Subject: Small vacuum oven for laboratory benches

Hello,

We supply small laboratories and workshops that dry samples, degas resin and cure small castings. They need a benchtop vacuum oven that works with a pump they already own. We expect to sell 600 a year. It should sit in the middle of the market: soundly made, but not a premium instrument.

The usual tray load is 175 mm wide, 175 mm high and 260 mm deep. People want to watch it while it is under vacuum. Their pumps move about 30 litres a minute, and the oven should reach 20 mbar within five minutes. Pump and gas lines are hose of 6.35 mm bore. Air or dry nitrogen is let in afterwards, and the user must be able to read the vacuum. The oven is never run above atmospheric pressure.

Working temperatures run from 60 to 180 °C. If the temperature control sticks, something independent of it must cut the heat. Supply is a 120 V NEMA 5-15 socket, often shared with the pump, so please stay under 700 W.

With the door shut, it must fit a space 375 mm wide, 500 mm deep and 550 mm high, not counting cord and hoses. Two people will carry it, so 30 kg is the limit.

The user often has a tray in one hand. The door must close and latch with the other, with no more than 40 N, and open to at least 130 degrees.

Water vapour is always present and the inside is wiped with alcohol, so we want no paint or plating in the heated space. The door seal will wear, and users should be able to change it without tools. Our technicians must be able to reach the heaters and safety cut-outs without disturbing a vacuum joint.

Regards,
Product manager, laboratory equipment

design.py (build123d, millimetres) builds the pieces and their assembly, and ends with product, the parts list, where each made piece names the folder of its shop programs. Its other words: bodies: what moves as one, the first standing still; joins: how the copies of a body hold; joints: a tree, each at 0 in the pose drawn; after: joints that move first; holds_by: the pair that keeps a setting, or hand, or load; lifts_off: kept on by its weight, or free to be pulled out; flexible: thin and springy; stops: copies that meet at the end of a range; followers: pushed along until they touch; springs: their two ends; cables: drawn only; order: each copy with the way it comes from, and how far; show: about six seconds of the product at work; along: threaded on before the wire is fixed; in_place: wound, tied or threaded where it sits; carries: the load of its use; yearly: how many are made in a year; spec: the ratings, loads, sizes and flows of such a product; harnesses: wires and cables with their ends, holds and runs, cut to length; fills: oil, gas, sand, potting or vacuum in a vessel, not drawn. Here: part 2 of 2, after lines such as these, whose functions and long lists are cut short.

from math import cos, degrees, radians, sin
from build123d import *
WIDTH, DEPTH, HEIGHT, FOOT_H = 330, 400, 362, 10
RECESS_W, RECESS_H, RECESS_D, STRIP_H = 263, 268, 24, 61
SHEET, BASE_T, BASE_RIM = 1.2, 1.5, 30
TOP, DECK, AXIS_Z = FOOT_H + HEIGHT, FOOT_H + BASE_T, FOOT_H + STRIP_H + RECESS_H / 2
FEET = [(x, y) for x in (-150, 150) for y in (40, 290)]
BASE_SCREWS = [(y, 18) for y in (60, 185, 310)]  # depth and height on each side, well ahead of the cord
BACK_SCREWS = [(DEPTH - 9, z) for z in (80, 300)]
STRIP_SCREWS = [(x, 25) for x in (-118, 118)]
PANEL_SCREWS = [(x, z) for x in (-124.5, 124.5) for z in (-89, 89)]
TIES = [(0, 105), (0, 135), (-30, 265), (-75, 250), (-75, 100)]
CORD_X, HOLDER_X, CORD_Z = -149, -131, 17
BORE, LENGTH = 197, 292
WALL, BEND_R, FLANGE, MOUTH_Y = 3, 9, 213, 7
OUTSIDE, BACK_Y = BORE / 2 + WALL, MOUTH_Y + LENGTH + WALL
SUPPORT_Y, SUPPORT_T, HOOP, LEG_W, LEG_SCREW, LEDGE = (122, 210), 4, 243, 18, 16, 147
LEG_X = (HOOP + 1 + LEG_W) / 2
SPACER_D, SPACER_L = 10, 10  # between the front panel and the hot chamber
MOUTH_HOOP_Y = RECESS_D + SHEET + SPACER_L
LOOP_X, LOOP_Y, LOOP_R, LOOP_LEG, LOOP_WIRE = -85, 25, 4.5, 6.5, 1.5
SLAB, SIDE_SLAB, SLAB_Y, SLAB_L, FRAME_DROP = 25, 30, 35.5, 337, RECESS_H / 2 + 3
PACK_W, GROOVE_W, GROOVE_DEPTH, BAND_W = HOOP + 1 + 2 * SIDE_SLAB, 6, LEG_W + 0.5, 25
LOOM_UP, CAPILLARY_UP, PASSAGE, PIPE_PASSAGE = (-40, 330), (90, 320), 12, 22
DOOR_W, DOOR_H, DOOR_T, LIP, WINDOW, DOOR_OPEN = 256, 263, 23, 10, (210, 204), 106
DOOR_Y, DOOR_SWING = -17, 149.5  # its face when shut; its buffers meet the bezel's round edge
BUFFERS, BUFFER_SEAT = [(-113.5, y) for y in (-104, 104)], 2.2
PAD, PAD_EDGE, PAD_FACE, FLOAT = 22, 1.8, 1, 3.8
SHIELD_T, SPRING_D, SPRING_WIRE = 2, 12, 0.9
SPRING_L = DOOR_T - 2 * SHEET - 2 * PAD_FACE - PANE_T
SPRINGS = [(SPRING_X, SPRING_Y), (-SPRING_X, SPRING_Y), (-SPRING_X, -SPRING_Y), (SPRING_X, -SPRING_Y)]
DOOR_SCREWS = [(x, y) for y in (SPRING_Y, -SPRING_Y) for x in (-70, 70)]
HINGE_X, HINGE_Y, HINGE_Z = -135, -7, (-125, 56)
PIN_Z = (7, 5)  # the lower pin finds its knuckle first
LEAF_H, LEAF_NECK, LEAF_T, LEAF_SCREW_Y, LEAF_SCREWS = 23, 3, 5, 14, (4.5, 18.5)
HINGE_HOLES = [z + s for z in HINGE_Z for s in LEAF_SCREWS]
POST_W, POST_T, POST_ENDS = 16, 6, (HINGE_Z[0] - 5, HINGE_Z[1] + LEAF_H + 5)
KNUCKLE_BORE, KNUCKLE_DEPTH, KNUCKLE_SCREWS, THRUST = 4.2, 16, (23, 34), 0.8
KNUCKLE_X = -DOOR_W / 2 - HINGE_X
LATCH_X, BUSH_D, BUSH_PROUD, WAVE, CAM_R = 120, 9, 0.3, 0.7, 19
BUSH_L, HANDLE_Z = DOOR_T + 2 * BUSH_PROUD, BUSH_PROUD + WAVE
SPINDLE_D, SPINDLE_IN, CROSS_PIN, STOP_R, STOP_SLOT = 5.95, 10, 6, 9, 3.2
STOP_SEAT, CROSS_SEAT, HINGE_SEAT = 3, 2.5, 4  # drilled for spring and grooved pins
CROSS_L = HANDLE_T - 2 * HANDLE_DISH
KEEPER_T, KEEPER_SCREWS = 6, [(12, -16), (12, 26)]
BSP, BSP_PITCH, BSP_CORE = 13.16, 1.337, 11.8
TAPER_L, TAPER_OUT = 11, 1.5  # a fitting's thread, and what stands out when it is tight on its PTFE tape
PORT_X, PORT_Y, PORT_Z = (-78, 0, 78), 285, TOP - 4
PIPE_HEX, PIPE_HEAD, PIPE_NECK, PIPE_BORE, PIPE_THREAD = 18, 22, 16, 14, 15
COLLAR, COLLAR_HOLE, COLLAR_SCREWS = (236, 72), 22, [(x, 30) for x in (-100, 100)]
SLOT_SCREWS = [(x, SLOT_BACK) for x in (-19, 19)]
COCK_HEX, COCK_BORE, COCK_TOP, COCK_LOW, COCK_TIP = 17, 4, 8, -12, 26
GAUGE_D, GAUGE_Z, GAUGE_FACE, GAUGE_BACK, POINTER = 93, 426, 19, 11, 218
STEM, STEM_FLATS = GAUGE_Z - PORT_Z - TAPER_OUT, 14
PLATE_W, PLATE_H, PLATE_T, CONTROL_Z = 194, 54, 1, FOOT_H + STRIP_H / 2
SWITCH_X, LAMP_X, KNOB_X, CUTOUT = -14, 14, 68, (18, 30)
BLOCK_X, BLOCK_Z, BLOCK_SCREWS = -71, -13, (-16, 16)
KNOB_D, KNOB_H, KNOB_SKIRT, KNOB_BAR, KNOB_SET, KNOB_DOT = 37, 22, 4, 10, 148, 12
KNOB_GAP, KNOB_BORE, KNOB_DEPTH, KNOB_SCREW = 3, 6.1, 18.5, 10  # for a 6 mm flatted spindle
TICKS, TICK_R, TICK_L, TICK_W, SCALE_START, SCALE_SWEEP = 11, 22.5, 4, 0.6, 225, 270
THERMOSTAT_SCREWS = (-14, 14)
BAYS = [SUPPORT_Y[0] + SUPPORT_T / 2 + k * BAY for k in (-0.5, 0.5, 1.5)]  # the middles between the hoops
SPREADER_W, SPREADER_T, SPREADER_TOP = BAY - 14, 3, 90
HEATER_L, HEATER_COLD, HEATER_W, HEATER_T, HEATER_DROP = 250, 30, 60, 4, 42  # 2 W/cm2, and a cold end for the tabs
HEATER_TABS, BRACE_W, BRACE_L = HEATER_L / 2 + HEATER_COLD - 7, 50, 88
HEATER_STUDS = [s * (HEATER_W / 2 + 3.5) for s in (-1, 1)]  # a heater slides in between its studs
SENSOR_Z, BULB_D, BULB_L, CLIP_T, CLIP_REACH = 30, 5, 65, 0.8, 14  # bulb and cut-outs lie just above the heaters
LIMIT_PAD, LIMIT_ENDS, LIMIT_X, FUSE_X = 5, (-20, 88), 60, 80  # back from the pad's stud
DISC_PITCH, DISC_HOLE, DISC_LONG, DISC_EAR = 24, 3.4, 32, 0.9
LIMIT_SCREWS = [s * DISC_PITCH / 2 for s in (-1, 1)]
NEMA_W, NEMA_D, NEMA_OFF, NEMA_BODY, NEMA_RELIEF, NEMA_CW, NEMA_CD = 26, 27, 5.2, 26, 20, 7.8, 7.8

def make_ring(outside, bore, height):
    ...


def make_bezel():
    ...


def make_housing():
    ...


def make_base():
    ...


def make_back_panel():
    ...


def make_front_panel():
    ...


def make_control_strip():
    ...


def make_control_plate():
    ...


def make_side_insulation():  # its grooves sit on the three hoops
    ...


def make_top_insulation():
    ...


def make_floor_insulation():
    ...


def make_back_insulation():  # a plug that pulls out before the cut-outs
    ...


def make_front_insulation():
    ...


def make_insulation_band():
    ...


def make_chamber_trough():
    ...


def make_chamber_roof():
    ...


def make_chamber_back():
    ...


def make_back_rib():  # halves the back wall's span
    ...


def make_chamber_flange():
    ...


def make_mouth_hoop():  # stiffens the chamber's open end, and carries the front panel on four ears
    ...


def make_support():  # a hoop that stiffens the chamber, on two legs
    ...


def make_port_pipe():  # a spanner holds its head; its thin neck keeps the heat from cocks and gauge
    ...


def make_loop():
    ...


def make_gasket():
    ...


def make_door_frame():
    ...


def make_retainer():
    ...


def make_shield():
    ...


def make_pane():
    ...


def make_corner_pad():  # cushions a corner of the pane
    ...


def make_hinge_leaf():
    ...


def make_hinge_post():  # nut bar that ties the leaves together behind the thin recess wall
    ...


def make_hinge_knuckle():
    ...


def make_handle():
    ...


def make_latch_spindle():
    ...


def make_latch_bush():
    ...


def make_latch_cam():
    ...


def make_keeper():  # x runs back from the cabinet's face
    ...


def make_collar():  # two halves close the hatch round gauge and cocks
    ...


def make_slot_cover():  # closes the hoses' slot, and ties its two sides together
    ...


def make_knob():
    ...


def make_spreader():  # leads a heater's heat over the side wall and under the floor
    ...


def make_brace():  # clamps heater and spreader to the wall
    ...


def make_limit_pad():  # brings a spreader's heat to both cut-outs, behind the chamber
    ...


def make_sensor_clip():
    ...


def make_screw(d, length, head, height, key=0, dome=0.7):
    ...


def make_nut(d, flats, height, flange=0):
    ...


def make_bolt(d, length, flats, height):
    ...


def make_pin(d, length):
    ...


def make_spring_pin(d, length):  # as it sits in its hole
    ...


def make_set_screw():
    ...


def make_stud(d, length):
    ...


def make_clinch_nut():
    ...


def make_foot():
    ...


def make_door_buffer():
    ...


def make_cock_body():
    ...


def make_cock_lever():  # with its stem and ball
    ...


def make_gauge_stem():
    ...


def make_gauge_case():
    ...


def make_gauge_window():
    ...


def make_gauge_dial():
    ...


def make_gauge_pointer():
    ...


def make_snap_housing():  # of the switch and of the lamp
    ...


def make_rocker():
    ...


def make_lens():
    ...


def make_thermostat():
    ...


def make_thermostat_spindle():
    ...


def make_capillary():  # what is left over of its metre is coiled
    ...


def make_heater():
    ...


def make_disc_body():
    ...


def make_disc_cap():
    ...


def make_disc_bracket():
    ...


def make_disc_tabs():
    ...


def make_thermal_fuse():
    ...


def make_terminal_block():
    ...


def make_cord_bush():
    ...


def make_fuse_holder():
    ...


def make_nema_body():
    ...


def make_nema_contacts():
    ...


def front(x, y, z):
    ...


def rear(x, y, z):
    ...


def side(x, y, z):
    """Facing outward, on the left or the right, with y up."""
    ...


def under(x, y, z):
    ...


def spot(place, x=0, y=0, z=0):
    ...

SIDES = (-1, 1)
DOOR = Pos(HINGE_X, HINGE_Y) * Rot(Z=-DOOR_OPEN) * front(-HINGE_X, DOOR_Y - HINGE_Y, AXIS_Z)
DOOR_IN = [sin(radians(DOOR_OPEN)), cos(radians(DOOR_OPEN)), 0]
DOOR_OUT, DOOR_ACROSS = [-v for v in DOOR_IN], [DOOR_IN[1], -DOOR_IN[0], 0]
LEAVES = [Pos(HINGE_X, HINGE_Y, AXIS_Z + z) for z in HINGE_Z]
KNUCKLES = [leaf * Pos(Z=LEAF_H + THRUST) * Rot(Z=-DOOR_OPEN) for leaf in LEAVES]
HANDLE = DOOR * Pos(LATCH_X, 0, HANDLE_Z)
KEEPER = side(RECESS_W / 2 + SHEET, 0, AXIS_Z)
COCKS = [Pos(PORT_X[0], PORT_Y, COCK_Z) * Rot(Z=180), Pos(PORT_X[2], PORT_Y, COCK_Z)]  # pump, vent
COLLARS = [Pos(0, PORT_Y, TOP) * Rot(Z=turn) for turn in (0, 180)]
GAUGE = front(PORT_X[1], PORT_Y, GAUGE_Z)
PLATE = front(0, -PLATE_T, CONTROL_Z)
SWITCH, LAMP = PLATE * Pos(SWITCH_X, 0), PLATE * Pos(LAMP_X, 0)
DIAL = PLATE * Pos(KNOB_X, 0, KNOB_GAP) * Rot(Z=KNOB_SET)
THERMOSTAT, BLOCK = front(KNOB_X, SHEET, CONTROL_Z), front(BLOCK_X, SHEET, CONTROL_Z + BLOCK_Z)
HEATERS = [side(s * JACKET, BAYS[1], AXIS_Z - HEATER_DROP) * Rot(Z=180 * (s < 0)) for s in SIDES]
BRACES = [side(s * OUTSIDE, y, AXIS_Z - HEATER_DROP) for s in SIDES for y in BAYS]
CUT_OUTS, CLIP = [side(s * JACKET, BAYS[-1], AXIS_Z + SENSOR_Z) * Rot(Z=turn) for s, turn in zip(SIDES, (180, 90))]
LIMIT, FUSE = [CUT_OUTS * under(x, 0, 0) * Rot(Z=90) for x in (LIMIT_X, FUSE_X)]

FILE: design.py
CORD, HOLDER = rear(CORD_X, DEPTH, FOOT_H + CORD_Z), rear(HOLDER_X, DEPTH, FOOT_H + CORD_Z)
MAINS = side(-10, 560, NEMA_D / 2 + NEMA_OFF)
STUDS = [(CLIP, CLIP_T), (CUT_OUTS, LIMIT_PAD)]  # each with its nut's height
EARTHS = [Pos(-85, 385, DECK), Pos(95, 60, DECK),  # for the cord; for the bonds to control strip and chamber
          rear(100, SHEET, CONTROL_Z), front(LEG_X, SUPPORT_Y[0], 36)]

if __name__ == "__main__":
    case_screw, small_screw = make_screw(4.2, 9.5, 8, 3.5), make_screw(2.9, 6.5, 5.5, 2.4)
    m4, m3, panel_screw = make_screw(4, 6, 7.6, 2.2, 2.5), make_screw(3, 6, 5.6, 2.4), make_screw(4, 16, 7.6, 2.2, 2.5)
    stud, nut, washer = make_stud(6, 16), make_nut(6, 10, 6, 14.2), make_ring(9, 4.3, 0.8)
    assembly = Compound(children=[
        Pos(0, 0, FOOT_H) * make_base(),  # Base-1
        Pos(0, 0, FOOT_H) * make_housing(),  # Housing-1
        front(0, 0, FOOT_H) * make_bezel(),  # Bezel-1
        Pos(0, DEPTH, FOOT_H) * make_back_panel(),  # Back panel-1
        front(0, RECESS_D, AXIS_Z) * make_front_panel(),  # Front panel-1
        front(0, 0, CONTROL_Z) * make_control_strip(),  # Control strip-1
        front(0, 0, CONTROL_Z) * make_control_plate(),  # Control plate-1
        *[Pos(x, y, FOOT_H) * make_foot() for x, y in FEET],  # Foot
        *[under(x, y, FOOT_H - 2.8) * case_screw for x, y in FEET],  # Foot screw
        *[under(x, y, FOOT_H) * case_screw for x, y in STRIP_SCREWS],  # Strip screw
        *[side(s * WIDTH / 2, y, FOOT_H + z) * case_screw for s in SIDES for y, z in BASE_SCREWS + BACK_SCREWS],  # Housing screw
        *[front(x, RECESS_D, AXIS_Z + z) * panel_screw for x, z in PANEL_SCREWS],  # Panel screw
        *[front(x, MOUTH_HOOP_Y, AXIS_Z + z) * make_ring(SPACER_D, 4.5, SPACER_L) for x, z in PANEL_SCREWS],  # Panel spacer
        *[Pos(s * PACK_W / 2, SLAB_Y, AXIS_Z + HOOP / 4 - LEDGE / 2) * Rot(Y=-90 * s) * make_side_insulation() for s in SIDES],  # Side insulation
        Pos(0, SLAB_Y, AXIS_Z + HOOP / 2) * make_top_insulation(),  # Top insulation-1
        Pos(0, SLAB_Y, AXIS_Z - LEDGE) * make_floor_insulation(),  # Floor insulation-1
        front(0, SLAB_Y + SLAB_L, AXIS_Z - LEDGE + SLAB) * make_back_insulation(),  # Back insulation-1
        front(0, MOUTH_HOOP_Y, AXIS_Z - FRAME_DROP) * make_front_insulation(),  # Front insulation-1
        *[front(0, y, AXIS_Z) * make_insulation_band() for y in (BAYS[0], SLAB_Y + SLAB_L)],  # Insulation band
        front(0, MOUTH_Y + WALL, AXIS_Z) * make_chamber_trough(),  # Chamber trough-1
        front(0, MOUTH_Y + WALL, AXIS_Z) * make_chamber_roof(),  # Chamber roof-1
        front(0, BACK_Y, AXIS_Z) * make_chamber_back(),  # Chamber back-1
        Pos(-SUPPORT_T / 2, BACK_Y, AXIS_Z) * Plane.YZ.location * make_back_rib(),  # Back rib-1
        front(0, MOUTH_Y, AXIS_Z) * make_chamber_flange(),  # Chamber flange-1
        front(0, MOUTH_Y, AXIS_Z) * make_gasket(),  # Gasket-1
        front(LOOP_X, LOOP_Y, AXIS_Z + BORE / 2) * make_loop(),  # Loop-1
        front(0, MOUTH_HOOP_Y, AXIS_Z) * make_mouth_hoop(),  # Mouth hoop-1
        *[front(0, y, AXIS_Z) * make_support() for y in SUPPORT_Y],  # Support
        *[under(s * LEG_X, y + LEG_SCREW, FOOT_H) * m4 for s in SIDES for y in SUPPORT_Y],  # Support screw
        *[Pos(x, PORT_Y, PORT_Z) * make_port_pipe() for x in PORT_X],  # Port pipe
        *[at * make_collar() for at in COLLARS],  # Collar
        *[at * Pos(x, y, SHEET) * small_screw for at in COLLARS for x, y in COLLAR_SCREWS],  # Collar screw
        COLLARS[0] * make_slot_cover(),  # Slot cover-1
        *[COLLARS[0] * Pos(x, y, SHEET) * small_screw for x, y in SLOT_SCREWS],  # Slot screw
        *[at * make_cock_body() for at in COCKS],  # Cock body
        *[at * make_cock_lever() for at in COCKS],  # Cock lever
        GAUGE * make_gauge_stem(),  # Gauge stem-1
        GAUGE * make_gauge_case(),  # Gauge case-1
        GAUGE * Pos(Z=GAUGE_FACE - 6) * make_gauge_dial(),  # Gauge dial-1
        GAUGE * Pos(Z=GAUGE_FACE - 5.3) * Rot(Z=POINTER) * make_gauge_pointer(),  # Gauge pointer-1
        GAUGE * Pos(Z=GAUGE_FACE - 1.5) * make_gauge_window(),  # Gauge window-1
        DOOR * make_door_frame(),  # Door frame-1
        DOOR * Pos(Z=-SHEET) * make_shield(),  # Shield-1
        DOOR * Pos(Z=-SHEET - SPRING_L - PAD_FACE) * make_pane(),  # Pane-1
        *[DOOR * Rot(Z=turn) * make_retainer() for turn in (0, 180)],  # Retainer
        *[DOOR * Pos(*at, -SHEET - SPRING_L) * Rot(Z=90 * k) * make_corner_pad() for k, at in enumerate(SPRINGS)],  # Corner pad
        *[DOOR * under(*at, -SHEET) * make_ring(SPRING_D, SPRING_D - 2 * SPRING_WIRE, SPRING_L) for at in SPRINGS],  # Pane spring
        *[DOOR * under(*at, -2 * SHEET - SHIELD_T) * make_clinch_nut() for at in DOOR_SCREWS],  # Clinch nut
        *[DOOR * Pos(at) * m3 for at in DOOR_SCREWS],  # Door screw
        *[DOOR * Pos(at) * make_door_buffer() for at in BUFFERS],  # Door buffer
        *[DOOR * Pos(*at, BUFFER_SEAT) * small_screw for at in BUFFERS],  # Buffer screw
        *[at * make_hinge_leaf() for at in LEAVES],  # Hinge leaf
        *[at * Pos(Z=z) * make_pin(HINGE_SEAT, 32) for at, z in zip(LEAVES, PIN_Z)],  # Hinge pin
        *[at * Pos(Z=LEAF_H) * make_ring(9, 4.3, THRUST) for at in LEAVES],  # Hinge washer
        Pos(-RECESS_W / 2 - SHEET - POST_T / 2, LEAF_SCREW_Y, AXIS_Z) * make_hinge_post(),  # Hinge post-1
        *[Pos(LEAF_T - RECESS_W / 2, LEAF_SCREW_Y, AXIS_Z + z) * Rot(Y=90) * make_bolt(4, 12, 7, 2.8) for z in HINGE_HOLES],  # Leaf screw
        *[at * make_hinge_knuckle() for at in KNUCKLES],  # Hinge knuckle
        *[at * side(KNUCKLE_X + SHEET, 0, z) * make_screw(4, 8, 7.6, 2.2, 2.5) for at in KNUCKLES for z in KNUCKLE_SCREWS],  # Knuckle screw
        HANDLE * make_handle(),  # Handle-1
        HANDLE * make_latch_spindle(),  # Latch spindle-1
        HANDLE * Pos(Z=-WAVE) * make_ring(12, 6.4, 0.5),  # Latch spring washer-1
        HANDLE * Pos(Z=-WAVE - BUSH_L) * make_latch_bush(),  # Latch bush-1
        HANDLE * Pos(Z=-WAVE - BUSH_L) * make_latch_cam(),  # Latch cam-1
        HANDLE * Pos(0, -STOP_R, -4) * make_spring_pin(STOP_SEAT, 10),  # Handle stop pin-1
        HANDLE * Pos(-CROSS_L / 2, 0, CROSS_PIN) * Rot(Y=90) * make_spring_pin(CROSS_SEAT, CROSS_L),  # Cross pin-1
        KEEPER * make_keeper(),  # Keeper-1
        *[KEEPER * under(*at, -SHEET) * washer for at in KEEPER_SCREWS],  # Keeper washer
        *[KEEPER * under(*at, -SHEET - 0.8) * make_bolt(4, 8, 7, 2.8) for at in KEEPER_SCREWS],  # Keeper screw
        SWITCH * make_snap_housing(),  # Switch-1
        SWITCH * Pos(Z=1) * make_rocker(),  # Switch rocker-1
        LAMP * make_snap_housing(),  # Lamp holder-1
        LAMP * make_lens(),  # Lamp lens-1
        THERMOSTAT * make_thermostat(),  # Thermostat-1
        THERMOSTAT * Rot(Z=KNOB_SET) * make_thermostat_spindle(),  # Thermostat spindle-1
        CLIP * front(-CLIP_REACH, BULB_L / 2, BULB_D / 2) * make_pin(BULB_D, BULB_L),  # Thermostat sensor-1
        Location() * make_capillary(),  # Capillary-1
        *[PLATE * Pos(KNOB_X, y) * m4 for y in THERMOSTAT_SCREWS],  # Thermostat screw
        DIAL * make_knob(),  # Knob-1
        DIAL * side(-17.6, 0, KNOB_SCREW) * make_set_screw(),  # Set screw-1
        BLOCK * make_terminal_block(),  # Terminal block-1
        *[PLATE * Pos(BLOCK_X + x, BLOCK_Z) * m3 for x in BLOCK_SCREWS],  # Plate screw
        *[side(s * OUTSIDE, y, AXIS_Z) * make_spreader() for s in SIDES for y in BAYS],  # Spreader
        *[at * make_heater() for at in HEATERS],  # Heater
        *[at * Pos(Z=SPREADER_T + HEATER_T) * make_brace() for at in BRACES],  # Brace
        *[at * Pos(0, y) * stud for at in BRACES for y in HEATER_STUDS],  # Brace stud
        *[at * Pos(0, y, SPREADER_T + HEATER_T + BASE_T) * nut for at in BRACES for y in HEATER_STUDS],  # Brace nut
        CLIP * make_sensor_clip(),  # Sensor clip-1
        CUT_OUTS * make_limit_pad(),  # Limit pad-1
        LIMIT * make_disc_body(),  # Limit thermostat-1
        LIMIT * make_disc_cap(),  # Limit thermostat cap-1
        LIMIT * make_disc_bracket(),  # Limit thermostat bracket-1
        LIMIT * make_disc_tabs(),  # Limit thermostat tabs-1
        *[LIMIT * Pos(x, 0, DISC_EAR) * make_screw(3, 6, 5.5, 3, 2.5, 0.1) for x in LIMIT_SCREWS],  # Limit screw
        FUSE * make_thermal_fuse(),  # Thermal fuse-1
        FUSE * Pos(Z=6) * make_screw(3, 12, 5.5, 3, 2.5, 0.1),  # Fuse screw-1
        *[at * Pos(Z=-SPREADER_T) * stud for at, height in STUDS],  # Stud
        *[at * Pos(Z=height) * nut for at, height in STUDS],  # Nut
        *[at * make_stud(4, 12) for at in EARTHS],  # Earth stud
        *[at * Pos(Z=1) * washer for at in EARTHS],  # Earth washer
        *[at * Pos(Z=2.6) * make_nut(4, 7, 4.5, 10) for at in EARTHS],  # Earth nut
        HOLDER * make_fuse_holder(),  # Fuse holder-1
        CORD * make_cord_bush(),  # Cord bush-1
        MAINS * make_nema_body(),  # Mains plug-1
        MAINS * make_nema_contacts(),  # Mains plug blades-1
    ])


# ---- Product

def made(name, material, finish, **more):
    return {name: {"folder": name.lower().replace(" ", "_"), "material": material, "finish": finish, **more}}


def unit(bought, material, finish, grams, *threads):
    return {"bought": bought, "material": material, "finish": finish, "grams": grams, "threads": list(threads)}


def thread(male, d, pitch, start, end):
    return {"male": male, "d": d, "pitch": pitch, "from": start, "to": end}


def copies(name, *numbers):
    return [f"{name}-{n}" for n in numbers]


def put(name, numbers, way, travel=30):
    return {"put": copies(name, *numbers), "from": way, "travel": travel}


def tab(copy, place, at, out, **more):
    return {"on": copy, "by": "spade 6.3", "at": spot(place, *at), "out": out, **more}


def ring(number, out, row):
    return {"on": f"Earth stud-{number}", "by": "ring M4", "at": spot(EARTHS[number - 1], z=1.8), "out": out, "row": row}


def tie(number, along):
    return {"tie": "Base-1", "at": [*TIES[number], DECK + 2.5], "along": along}


ONE, TWO, THREE, FOUR = [1], [1, 2], [1, 2, 3], [1, 2, 3, 4]
LEFT, RIGHT, FRONT, BACK, BELOW, ABOVE = [-1, 0, 0], [1, 0, 0], [0, -1, 0], [0, 1, 0], [0, 0, -1], [0, 0, 1]
STEEL, STAINLESS, BRASS, FIBRE = "steel DC01", "stainless steel 304", "brass C360", "ceramic fibre board"
BLUE, DARK, BRIGHT = "#3566b8 paint", "blackened steel", "stainless steel"
GAUGE_UNIT = "vacuum gauge 3.5 in, 0 to 30 inHg, R1/4 below"
COCK_UNIT = "mini ball valve for vacuum, R1/4 to 1/4 in hose barb, PTFE seats, FKM stem seal, 150 C"
SWITCH_UNIT = "rocker switch 34 x 22, cut-out 30 x 18, 1-pole, 16 A 250 V"
LAMP_UNIT = "neon indicator lamp 34 x 22, red, 120 V 0.3 W"
THERMOSTAT_UNIT = "hydraulic oven thermostat 50-220 C, 16 A, sensor 5 x 65, capillary 1000"
LIMIT_UNIT = "ceramic bimetal disc thermostat, 240 C, opens when hot, 10 A"
CORD_UNIT = "NEMA mains plug 5-15P, 1.8 m cord SJT 18/3, 10 A"
LIVE, NEUTRAL = "AWG18 PTFE black", "AWG18 PTFE white"
HOT_LIVE, HOT_NEUTRAL = "AWG18 mica glass-braided black", "AWG18 mica glass-braided white"  # 450 C, with bare nickel-plated steel receptacles
EARTH = "AWG18 green-yellow"

product = {
    "name": "Benchtop vacuum oven",
    "yearly": 600,
    "pieces": {
        **made("Base", STEEL, BLUE), **made("Housing", STEEL, BLUE), **made("Bezel", STEEL, BLUE),
        **made("Back panel", STEEL, BLUE), **made("Front panel", STEEL, BLUE), **made("Control strip", STEEL, BLUE),
        **made("Control plate", "aluminium 5052-H32", "aluminium"), **made("Knob", "aluminium 6061-T6", "polished aluminium"),
        **made("Side insulation", FIBRE, "white"), **made("Top insulation", FIBRE, "white"),
        **made("Floor insulation", FIBRE, "white"), **made("Back insulation", FIBRE, "white"), **made("Front insulation", FIBRE, "white"),
        **made("Chamber trough", STAINLESS, DARK), **made("Chamber roof", STAINLESS, DARK),
        **made("Chamber back", STAINLESS, DARK), **made("Chamber flange", STAINLESS, DARK),
        **made("Mouth hoop", STAINLESS, DARK), **made("Back rib", STAINLESS, DARK), **made("Hinge post", "mild steel S235", "zinc steel"),
        **made("Support", STAINLESS, DARK), **made("Loop", STAINLESS, BRIGHT),
        **made("Port pipe", STAINLESS, DARK, threads=[thread(False, BSP, BSP_PITCH, [0, 0, 0], [0, 0, -PIPE_THREAD])]),
        **made("Gasket", "silicone", "#d2592c rubber"), **made("Collar", STAINLESS, BRIGHT),
        **made("Slot cover", STAINLESS, BRIGHT),
        **made("Spreader", "aluminium 1050-H14", "aluminium"), **made("Limit pad", "aluminium 5052-H32", "aluminium"),
        **made("Door frame", STEEL, BLUE), **made("Retainer", STEEL, BLUE), **made("Shield", "PC", "clear"),
        **made("Corner pad", "silicone", "dark grey rubber"), **made("Pane spring", STAINLESS, BRIGHT),
        **made("Hinge leaf", "stainless steel 303", BRIGHT), **made("Hinge knuckle", BRASS, "nickel"),
        **made("Handle", BRASS, "chrome"), **made("Latch spindle", "stainless steel 17-4PH", BRIGHT), **made("Latch bush", BRASS, "brass"),
        **made("Latch cam", STAINLESS, BRIGHT), **made("Keeper", BRASS, "brass"),
        **made("Brace", STAINLESS, BRIGHT), **made("Sensor clip", STAINLESS, BRIGHT, flexible=True),
        "Pane": unit("toughened glass pane 228 x 253 x 10, edges ground", "glass", "clear", 1440),
        "Foot": unit("rubber foot 20 x 10, screw hole M4, 9 kg", "rubber", "black rubber", 3.4),
        "Door buffer": unit("rubber door buffer 15 x 8, screw hole 3.3", "rubber", "black rubber", 1.6),
        "Panel spacer": unit("ceramic spacer 10 x 10, bore 4.5", "steatite ceramic", "white ceramic", 1.7),
        "Insulation band": unit("woven glass fibre tape 25 x 0.4", "fabric", "white", 12),
        "Cock body": unit(COCK_UNIT, "brass", "nickel", 50, thread(True, BSP, BSP_PITCH, [0, 0, COCK_LOW], [0, 0, COCK_LOW - TAPER_L])),
        "Cock lever": unit(COCK_UNIT, "brass", "chrome", 16),
        "Gauge stem": unit(GAUGE_UNIT, "brass", "brass", 30, thread(True, BSP, BSP_PITCH, [0, -STEM, 0], [0, -STEM - TAPER_L, 0])),
        "Gauge case": unit(GAUGE_UNIT, "mild steel S235", BLUE, 170),
        "Gauge dial": unit(GAUGE_UNIT, "aluminium", "white paint", 8),
        "Gauge pointer": unit(GAUGE_UNIT, "aluminium", "black paint", 0.2),
        "Gauge window": unit(GAUGE_UNIT, "acrylic", "clear", 13),
        "Switch": unit(SWITCH_UNIT, "pa66", "black plastic", 9),
        "Switch rocker": unit(SWITCH_UNIT, "pa66", "black plastic", 2),
        "Lamp holder": unit(LAMP_UNIT, "pa66", "black plastic", 8),
        "Lamp lens": unit(LAMP_UNIT, "PC", "#a82838 plastic", 2),
        "Thermostat": unit(THERMOSTAT_UNIT, "phenolic plastic", "white plastic", 65,
                           *[thread(False, 4, 0.7, [0, y, 0], [0, y, -5]) for y in THERMOSTAT_SCREWS]),
        "Thermostat spindle": unit(THERMOSTAT_UNIT, "zinc steel", "zinc steel", 6),
        "Thermostat sensor": unit(THERMOSTAT_UNIT, "copper", "copper", 12),
        "Capillary": {**unit(THERMOSTAT_UNIT, "copper", "copper", 4), "flexible": True},  # soft, not springy
        "Terminal block": unit("ceramic terminal block, 2 poles of three 6.3 tabs, 250 V 16 A", "steatite ceramic", "white ceramic", 30,
                               *[thread(False, 3, 0.5, [x, 0, 0], [x, 0, -6]) for x in BLOCK_SCREWS]),
        "Heater": unit("sheathed mica strip heater 60 x 280, 120 V 300 W", "stainless steel", BRIGHT, 300),
        "Limit thermostat": unit(LIMIT_UNIT, "steatite ceramic", "white ceramic", 4.2),
        "Limit thermostat cap": unit(LIMIT_UNIT, "aluminium", "aluminium", 0.8),
        "Limit thermostat bracket": unit(LIMIT_UNIT, "stainless steel", BRIGHT, 1.5),
        "Limit thermostat tabs": unit(LIMIT_UNIT, "nickel-plated steel", "nickel", 1.4),
        "Thermal fuse": unit("thermal fuse 280 C, 10 A, in a ceramic holder", "steatite ceramic", "white ceramic", 9),
        "Fuse holder": unit("snap-in panel fuse holder, hole 12.7 x 12, with fuse 5 x 20 T 6.3 A 250 V", "pa66", "black plastic", 7),
        "Cord bush": unit("snap-in strain relief for SJT 18/3 cord, hole 14 x 12.6, panel 1.5", "pa6", "black plastic", 2),
        "Mains plug": unit(CORD_UNIT, "pvc", "grey plastic", 20),
        "Mains plug blades": unit(CORD_UNIT, "brass", "brass", 7),
        **dict.fromkeys(["Brace stud", "Stud"], unit("weld stud M6 x 16, ISO 13918 PT, A2", STAINLESS, BRIGHT, 3,
                                                     thread(True, 6, 1, [0, 0, 2], [0, 0, 16]))),
        **dict.fromkeys(["Brace nut", "Nut"], unit("serrated flange nut M6, A2", STAINLESS, BRIGHT, 3,
                                                   thread(False, 6, 1, [0, 0, 0], [0, 0, 6]))),
        "Earth stud": unit("weld stud M4 x 12, ISO 13918 PT, A2", STAINLESS, BRIGHT, 1, thread(True, 4, 0.7, [0, 0, 2], [0, 0, 12])),
        "Earth nut": unit("serrated flange nut M4, A2", STAINLESS, BRIGHT, 1, thread(False, 4, 0.7, [0, 0, 0], [0, 0, 4.5])),
        **dict.fromkeys(["Collar screw", "Slot screw", "Buffer screw"], {"bought": "TAPPING 2.9x6.5"}),
        **dict.fromkeys(["Foot screw", "Strip screw", "Housing screw"], {"bought": "TAPPING 4.2x9.5"}),
        **dict.fromkeys(["Support screw", "Thermostat screw"], {"bought": "ISO7380 M4x6"}),
        **dict.fromkeys(["Door screw", "Plate screw"], {"bought": "ISO7045 M3x6"}),
        "Handle stop pin": unit("slotted spring pin ISO 8752 3 x 10", "spring steel", "oiled spring steel", 0.33),
        "Cross pin": unit("slotted spring pin ISO 8752 2.5 x 12", "spring steel", "oiled spring steel", 0.27),
        "Hinge pin": unit("half-length grooved pin ISO 8745 4 x 32", "free-cutting steel 11SMnPb30", "zinc steel", 3.1),
        **dict.fromkeys(["Earth washer", "Keeper washer"], {"bought": "ISO7089 M4"}),
        "Panel screw": {"bought": "ISO7380 M4x16", "finish": BLUE}, "Latch spring washer": {"bought": "DIN137 M6"},
        "Leaf screw": {"bought": "ISO4017 M4x12"}, "Keeper screw": {"bought": "ISO4017 M4x8"}, "Clinch nut": {"bought": "CLINCH M3"},
        "Knuckle screw": {"bought": "ISO7380 M4x8"}, "Hinge washer": {"bought": "NYLON M4"},
        "Limit screw": {"bought": "ISO4762 M3x6"}, "Fuse screw": {"bought": "ISO4762 M3x12"}, "Set screw": {"bought": "ISO4026 M4x16"},
    },
    "bodies": {
        "cabinet": ["Base-1"],
        "door": ["Door frame-1", "Shield-1", "Latch bush-1", "Latch spring washer-1", *copies("Retainer", *TWO),
                 *copies("Hinge knuckle", *TWO), *copies("Knuckle screw", *FOUR), *copies("Door screw", *FOUR),
                 *copies("Clinch nut", *FOUR), *copies("Pane spring", *FOUR), *copies("Door buffer", *TWO), *copies("Buffer screw", *TWO)],
        "pane": ["Pane-1", *copies("Corner pad", *FOUR)],
        "latch": ["Handle-1", "Latch spindle-1", "Latch cam-1", "Handle stop pin-1", "Cross pin-1"],
        "pump cock": ["Cock lever-1"],
        "vent cock": ["Cock lever-2"],
        "pointer": ["Gauge pointer-1"],
        "rocker": ["Switch rocker-1"],
        "knob": ["Knob-1", "Set screw-1", "Thermostat spindle-1"],
    },
    "joins": [
        ["Bezel-1", "Housing-1", "weld"],  # TIG, dressed flush
        ["Chamber roof-1", "Chamber trough-1", "weld"],  # TIG, vacuum tight, dressed flush under the spreaders; the hoops are stitched in a jig
        *[[a, b, "weld"] for a in ("Chamber back-1", "Chamber flange-1", "Mouth hoop-1", "Support-1", "Support-2")
          for b in ("Chamber trough-1", "Chamber roof-1")],
        *[[a, "Chamber roof-1", "weld"] for a in ("Loop-1", *copies("Port pipe", *THREE))], ["Back rib-1", "Chamber back-1", "weld"],
        *[[a, "Chamber trough-1", "weld"] for a in copies("Stud", *TWO) + copies("Brace stud", *range(1, 13))],  # by capacitor discharge
        *[[f"Earth stud-{n}", on, "weld"] for n, on in zip(FOUR, ("Base-1", "Base-1", "Control strip-1", "Support-1"))],
        ["Latch cam-1", "Latch spindle-1", "weld"],  # round the spindle's end, dressed flush
        ["Latch bush-1", "Door frame-1", "solder"],  # silver-brazed by torch before coating
        ["Gasket-1", "Chamber flange-1", "snap"], ["Cord bush-1", "Base-1", "snap"], ["Fuse holder-1", "Base-1", "snap"],
        ["Switch-1", "Control strip-1", "snap"], ["Lamp holder-1", "Control strip-1", "snap"],
        ["Sensor clip-1", "Thermostat sensor-1", "clamp"],
        ["Cross pin-1", "Handle-1", "press"], ["Handle stop pin-1", "Handle-1", "press"],
        *[[f"Hinge pin-{n}", f"Hinge leaf-{n}", "press"] for n in TWO],
        *[[f"Clinch nut-{n}", f"Retainer-{(n + 1) // 2}", "press"] for n in FOUR],
        *[[f"Corner pad-{n}", "Pane-1", "glue"] for n in FOUR],  # silicone adhesive
        *[["Top insulation-1", on, "rests"] for on in copies("Support", *TWO)], ["Back insulation-1", "Floor insulation-1", "rests"],
        *[[a, b, "tie"] for a in copies("Insulation band", *TWO) for b in ("Side insulation-1", "Side insulation-2", "Top insulation-1")],
    ],
    "joints": [
        {"name": "door", "type": "hinge", "on": "cabinet", "moves": "door", "at": [HINGE_X, HINGE_Y, AXIS_Z], "axis": ABOVE,
         "range": [DOOR_OPEN - DOOR_SWING, DOOR_OPEN], "lifts_off": True, "holds_by": "hand"},
        {"name": "float", "type": "slide", "on": "door", "moves": "pane", "at": spot(DOOR), "axis": DOOR_OUT, "range": [0, FLOAT]},
        {"name": "latch", "type": "hinge", "on": "door", "moves": "latch", "at": spot(HANDLE), "axis": DOOR_IN, "range": [0, 90],
         "after": {"door": DOOR_OPEN}, "holds_by": ["Latch spring washer-1", "Handle-1"]},
        *[{"name": name, "type": "hinge", "on": "cabinet", "moves": name, "at": spot(COCKS[n - 1]), "axis": way, "range": [0, 90],
           "holds_by": [f"Cock lever-{n}", f"Cock body-{n}"]} for n, name, way in ((1, "pump cock", LEFT), (2, "vent cock", RIGHT))],
        {"name": "pointer", "type": "hinge", "on": "cabinet", "moves": "pointer", "at": spot(GAUGE), "axis": BACK,
         "range": [0, 2 * (POINTER - 90)], "holds_by": "load"},
        {"name": "switch", "type": "hinge", "on": "cabinet", "moves": "rocker", "at": spot(SWITCH, z=1), "axis": LEFT, "range": [0, 16]},
        {"name": "knob", "type": "hinge", "on": "cabinet", "moves": "knob", "at": spot(DIAL), "axis": BACK,
         "range": [KNOB_SET - SCALE_START, KNOB_SET - SCALE_START + SCALE_SWEEP], "holds_by": ["Thermostat spindle-1", "Thermostat-1"]},
    ],
    "stops": [
        {"joint": "door", "at": DOOR_OPEN - DOOR_SWING, "between": ["Door buffer-1", "Bezel-1"]},
        {"joint": "door", "at": DOOR_OPEN, "between": ["Pane-1", "Gasket-1"]},  # a sprung stop, as the pane floats
        {"joint": "float", "at": 0, "between": ["Corner pad-1", "Retainer-1"]},
        {"joint": "float", "at": FLOAT, "between": ["Corner pad-1", "Door frame-1"]},
        *[{"joint": "latch", "at": end, "between": ["Handle stop pin-1", "Door frame-1"]} for end in (0, 90)],
    ],
    "followers": [{"joint": "float", "between": ["Pane-1", "Gasket-1"], "toward": -1}],
    "springs": [{"copy": f"Pane spring-{n}", "from": ["door", spot(DOOR, *at, -SHEET)], "to": ["pane", spot(DOOR, *at, -SHEET - SPRING_L)]}
                for n, at in zip(FOUR, SPRINGS)],
    "harnesses": [
        {"name": "Mains cord", "after": "Mains plug-1",
         "ends": {"plug": {"on": "Mains plug-1", "by": "mould", "at": spot(MAINS, 0, -NEMA_OFF, NEMA_BODY + NEMA_RELIEF + 40), "out": LEFT},
                  "jacket": {"by": "strip", "at": spot(CORD, z=-50), "along": FRONT},
                  "live": tab("Terminal block-1", BLOCK, (-12, 6, -20), BACK), "neutral": tab("Terminal block-1", BLOCK, (-12, -6, -20), BACK),
                  "line": tab("Fuse holder-1", HOLDER, (0, 4, -36), FRONT), "fused": tab("Fuse holder-1", HOLDER, (0, -4, -36), FRONT),
                  "earth": ring(1, FRONT, ABOVE)},
         "holds": {"bush": {"by": "Cord bush-1", "at": spot(CORD), "along": FRONT}, "t4": tie(3, FRONT), "t5": tie(4, FRONT)},
         "runs": [["plug", 640, [-260, 500, 10], [-360, 455, 65], [-285, 460, 80], [-150, 460, 40], "bush", 50, "jacket"],
                  ["jacket", 135, "earth"], ["jacket", 55, "line"], {"via": ["jacket", 140, "t4", 155, "t5"], "cover": "sleeve"},
                  {"via": ["fused", 120, "t4"], "cover": "sleeve"},
                  ["t5", 75, "live"], ["t5", 75, "neutral"]],
         "cables": [{"kind": "SJT 18/3 grey mains cord", "d": 7.8, "from": "plug", "to": "jacket",
                     "cores": [["L", "1", "1", "black", 5], ["N", "2", "2", "white", 5], ["PE", "3", "3", "green-yellow", 0]]}],
         "wires": [["L", "jacket.1", "line.1", "AWG18 black", 5], ["L1", "fused.1", "live.1", LIVE, 5],
                   ["N", "jacket.2", "neutral.1", "AWG18 white", 5], ["PE", "jacket.3", "earth.1", EARTH]]},
        {"name": "Earth bonds", "after": "Nut-1",  # housing and panels are earthed by their screws, on masked spots
         "ends": {"base": ring(2, RIGHT, ABOVE), "strip": ring(3, RIGHT, BACK), "chamber": ring(4, LEFT, FRONT)},
         "runs": [["base", 85, "strip"], ["base", 75, "chamber"]],
         "wires": [["PE", "base.1", "strip.1", EARTH], ["PE", "base.1", "chamber.1", "AWG18 PTFE green-yellow"]]},
        {"name": "Loom", "after": "Nut-1",
         "ends": {"live": tab("Terminal block-1", BLOCK, (12, 6, -20), BACK), "n1": tab("Terminal block-1", BLOCK, (0, -6, -20), BACK),
                  "n2": tab("Terminal block-1", BLOCK, (12, -6, -20), BACK),
                  "switch": tab("Switch-1", SWITCH, (0, 0, -25), BACK, row=ABOVE, pitch=12),
                  "lamp": tab("Lamp holder-1", LAMP, (0, 0, -25), BACK, row=ABOVE, pitch=12),
                  "control": tab("Thermostat-1", THERMOSTAT, (-15, 0, -35), BACK, row=ABOVE, pitch=12),
                  "left": tab("Heater-1", HEATERS[0], (HEATER_TABS, 0, -19), RIGHT, row=BELOW, pitch=12),
                  "right": tab("Heater-2", HEATERS[1], (HEATER_TABS, 0, -19), LEFT, row=BELOW, pitch=12),
                  "fuse": tab("Thermal fuse-1", FUSE, (-14, 0, 14), RIGHT), "limit": tab("Limit thermostat tabs-1", LIMIT, (-6, 0, 22), RIGHT)},
         "holds": {"t1": tie(0, BACK), "t2": tie(1, BACK), "t3": tie(2, BACK), "fork": {"at": [*LOOM_UP, 105], "along": ABOVE}},
         "runs": [["live", 105, "t1"], ["n1", 115, "t1"], ["n2", 120, "t1"], ["switch", 95, "t1"], ["lamp", 80, "t1"], ["control", 95, "t1"],
                  ["t1", 31, "t2", 140, "t3", 140, [*LOOM_UP, 50], "fork"], ["fork", 80, "left"], ["fork", 145, [0, 337, 150], "right"],
                  ["fork", 140, "fuse"], ["fork", 150, "limit"]],
         "wires": [["L1", "live.1", "switch.1", LIVE, 5], ["ON", "switch.2", "control.2", LIVE, 5], ["CALL", "control.1", "fuse.1", HOT_LIVE, 5],
                   ["HEAT", "limit.1", "left.1", HOT_LIVE, 5], ["HEAT", "left.1", "right.1", HOT_LIVE, 2.5], ["HEAT", "right.1", "lamp.2", HOT_LIVE, 0.01],
                   ["N", "n1.1", "left.2", HOT_NEUTRAL, 5], ["N", "left.2", "right.2", HOT_NEUTRAL, 2.5], ["N", "n2.1", "lamp.1", NEUTRAL, 0.01]]},
        {"name": "Fuse link", "after": "Nut-1",
         "ends": {"fuse": tab("Thermal fuse-1", FUSE, (14, 0, 14), RIGHT), "limit": tab("Limit thermostat tabs-1", LIMIT, (6, 0, 22), RIGHT)},
         "runs": [["fuse", 40, "limit"]], "wires": [["FUSED", "fuse.1", "limit.1", HOT_LIVE, 5]]},
    ],
    "order": [  # what is welded or brazed on goes on before coating, not at its step
        {"put": ["Base-1"]}, put("Earth stud", TWO, ABOVE), put("Earth washer", TWO, ABOVE),
        put("Foot", FOUR, BELOW), put("Foot screw", FOUR, BELOW),
        {"group": "chamber", "steps": [
            {"put": ["Chamber trough-1"]}, put("Chamber roof", ONE, ABOVE), put("Loop", ONE, BELOW),
            put("Support", ONE, FRONT, 130), put("Support", [2], BACK, 120), put("Port pipe", THREE, ABOVE),
            put("Earth stud", [4], FRONT), put("Mouth hoop", ONE, FRONT, 40),
            put("Chamber back", ONE, BACK), put("Back rib", ONE, BACK), put("Chamber flange", ONE, FRONT),
            put("Brace stud", range(1, 7), LEFT), put("Brace stud", range(7, 13), RIGHT), put("Stud", ONE, RIGHT), put("Stud", [2], LEFT),
            put("Spreader", THREE, LEFT, 110), put("Spreader", [4, 5, 6], RIGHT, 110), put("Heater", TWO, BACK, 300),
            put("Brace", THREE, LEFT), put("Brace nut", range(1, 7), LEFT), put("Brace", [4, 5, 6], RIGHT), put("Brace nut", range(7, 13), RIGHT),
            {"group": "cut-outs", "steps": [
                {"put": ["Limit pad-1"]},
                {"put": [f"Limit thermostat{part}-1" for part in ("", " cap", " bracket", " tabs")], "from": RIGHT, "travel": 30},
                put("Limit screw", TWO, RIGHT), put("Thermal fuse", ONE, RIGHT), put("Fuse screw", ONE, RIGHT)]},
            {"put": ["@cut-outs"], "from": LEFT, "travel": 60}, put("Nut", [2], LEFT), put("Floor insulation", ONE, BACK, DEPTH)]},
        {"put": ["@chamber"], "from": ABOVE, "travel": 60}, put("Support screw", FOUR, BELOW),
        put("Front insulation", ONE, FRONT, 40), put("Panel spacer", FOUR, FRONT),
        {"group": "front", "steps": [
            {"put": ["Front panel-1"]}, put("Keeper", ONE, RIGHT), put("Keeper washer", TWO, LEFT), put("Keeper screw", TWO, LEFT),
            *[step for n in TWO for step in (
                {"group": f"leaf {n}", "steps": [{"put": [f"Hinge leaf-{n}"]}, put("Hinge pin", [n], ABOVE)]},
                {"put": [f"@leaf {n}"], "from": FRONT, "travel": 40})],
            put("Hinge post", ONE, LEFT), put("Leaf screw", FOUR, RIGHT)]},
        {"put": ["@front"], "from": FRONT, "travel": 60}, put("Panel screw", FOUR, FRONT),
        {"group": "controls", "steps": [
            {"put": ["Control strip-1"]}, put("Earth stud", [3], BACK), put("Earth washer", [3], BACK),
            put("Control plate", ONE, FRONT), put("Terminal block", ONE, BACK), put("Plate screw", TWO, FRONT),
            {"put": ["Switch-1", "Switch rocker-1"], "from": FRONT, "travel": 40},
            {"put": ["Lamp holder-1", "Lamp lens-1"], "from": FRONT, "travel": 40},
            {"put": ["Thermostat-1", "Thermostat spindle-1"], "from": BACK, "travel": 50},
            put("Thermostat screw", TWO, FRONT), put("Knob", ONE, FRONT),
            put("Set screw", ONE, [-cos(radians(KNOB_SET)), 0, -sin(radians(KNOB_SET))])]},
        {"put": ["@controls"], "from": FRONT, "travel": 60}, put("Strip screw", TWO, BELOW),
        put("Earth washer", [4], FRONT),
        {"put": ["Capillary-1"], "in_place": "threaded"},  # it comes sealed to thermostat and sensor, and is bent into place
        put("Thermostat sensor", ONE, RIGHT), put("Sensor clip", ONE, RIGHT), put("Nut", ONE, RIGHT),
        put("Fuse holder", ONE, BACK, 50), put("Cord bush", ONE, BACK),
        {"put": ["Mains plug-1", "Mains plug blades-1"], "from": ABOVE, "travel": 30},
        put("Earth nut", ONE, ABOVE, TOP), put("Earth nut", [2], ABOVE), put("Earth nut", [4], FRONT),
        {"put": ["Earth nut-3"], "path": [[0, 15, 0], [0, 0, 10], [90, 0, 0]]},
        put("Side insulation", ONE, LEFT, 60), put("Side insulation", [2], RIGHT, 60),
        put("Back insulation", ONE, BACK), put("Top insulation", ONE, ABOVE, 60),
        {"put": copies("Insulation band", *TWO), "in_place": "tied"},
        *[{"put": [f"Cock body-{n}", f"Cock lever-{n}"], "from": ABOVE, "travel": 30} for n in TWO],
        {"put": ["Gauge stem-1", "Gauge case-1", "Gauge dial-1", "Gauge pointer-1", "Gauge window-1"], "from": ABOVE, "travel": 30},
        {"group": "case", "steps": [{"put": ["Housing-1"]}, put("Bezel", ONE, FRONT)]},
        {"put": ["@case"], "from": ABOVE, "travel": GAUGE_Z + GAUGE_D / 2}, put("Back panel", ONE, BACK),
        put("Housing screw", range(1, 6), LEFT), put("Housing screw", range(6, 11), RIGHT),
        put("Collar", ONE, BACK), put("Collar", [2], FRONT), put("Collar screw", FOUR, ABOVE),
        put("Slot cover", ONE, ABOVE), put("Slot screw", TWO, ABOVE),
        put("Gasket", ONE, FRONT),
        {"group": "glazing", "steps": [
            {"put": ["Pane-1"]}, put("Corner pad", TWO, ABOVE), put("Corner pad", [3, 4], BELOW),
            *[step for n, way in ((1, ABOVE), (2, BELOW)) for step in (
                {"group": f"retainer {n}", "steps": [{"put": [f"Retainer-{n}"]}, put("Clinch nut", [2 * n - 1, 2 * n], DOOR_IN)]},
                {"put": [f"@retainer {n}"], "from": way, "travel": 40})],
            put("Shield", ONE, DOOR_OUT), put("Pane spring", FOUR, DOOR_OUT)]},
        {"group": "cam", "steps": [{"put": ["Latch spindle-1"]}, put("Latch cam", ONE, DOOR_IN)]},
        {"group": "door", "steps": [
            {"put": ["Door frame-1"]}, put("Latch bush", ONE, DOOR_OUT),
            put("Hinge knuckle", TWO, DOOR_OUT), put("Knuckle screw", FOUR, DOOR_ACROSS),
            {"put": ["@glazing"], "from": DOOR_IN, "travel": 40}, put("Door screw", FOUR, DOOR_OUT),
            put("Door buffer", TWO, DOOR_OUT), put("Buffer screw", TWO, DOOR_OUT),
            {"put": ["@cam"], "from": DOOR_IN, "travel": 50}, put("Latch spring washer", ONE, DOOR_OUT),
            {"group": "handle", "steps": [{"put": ["Handle-1"]}, put("Handle stop pin", ONE, DOOR_IN)]},
            {"put": ["@handle"], "from": DOOR_OUT, "travel": 30}, put("Cross pin", ONE, DOOR_ACROSS)]},
        put("Hinge washer", TWO, ABOVE, 20), {"put": ["@door"], "path": [[0, 0, 17], [0, -60, 0]]},
    ],
    "show": [
        {"move": {"door": DOOR_OPEN}, "seconds": 1.5}, {"move": {"latch": 90}, "seconds": 0.6},
        {"move": {"vent cock": 90}, "seconds": 0.5}, {"move": {"pointer": 245}, "seconds": 1.2},
        {"move": {"pump cock": 90}, "seconds": 0.5}, {"move": {"switch": 16}, "seconds": 0.3},
        {"move": {"knob": 140}, "seconds": 0.8}, {"light": True, "seconds": 1},
    ],
    "fills": [{"in": "Chamber trough-1", "of": "vacuum", "litres": 11.3}],
    "carries": [{"on": ["Chamber trough-1"], "newtons": 50}],
    "spec": {
        "volts": 120, "watts": 600, "grams": 25700, "mbar": 10, "range_c": [50, 200],
        "hot": {"Heater-1": 300, "Heater-2": 300},
        "vacuum": ["Chamber trough-1", "Chamber roof-1", "Chamber back-1", "Pane-1"],
        "wetted": ["Chamber trough-1", "Chamber roof-1", "Chamber back-1", "Chamber flange-1", "Gasket-1", "Pane-1", "Loop-1",
                   "Gauge stem-1", *copies("Port pipe", *THREE), *copies("Cock body", *TWO), *copies("Cock lever", *TWO)],
        "meets": ["air", "water vapour", "N2", "CO2"],
        "mates": [*[[f"Port pipe-{n}", "Rp1/4", [x, PORT_Y, PORT_Z], ABOVE] for n, x in zip(THREE, PORT_X)],
                  *[[f"Cock body-{n}", "hose 6.35", spot(at, z=COCK_TIP), ABOVE] for n, at in zip(TWO, COCKS)]],
        "flows": [{"of": "air", "bar": 1, "in": spot(COCKS[1], z=COCK_TIP - 2), "out": spot(COCKS[0], z=COCK_TIP - 2), "bore": 3.5,
                   "open": {"door": DOOR_OPEN, "latch": 90}, "shut": {"door": DOOR_OPEN, "latch": 90, "vent cock": 90, "pump cock": 90}}],
    },
}
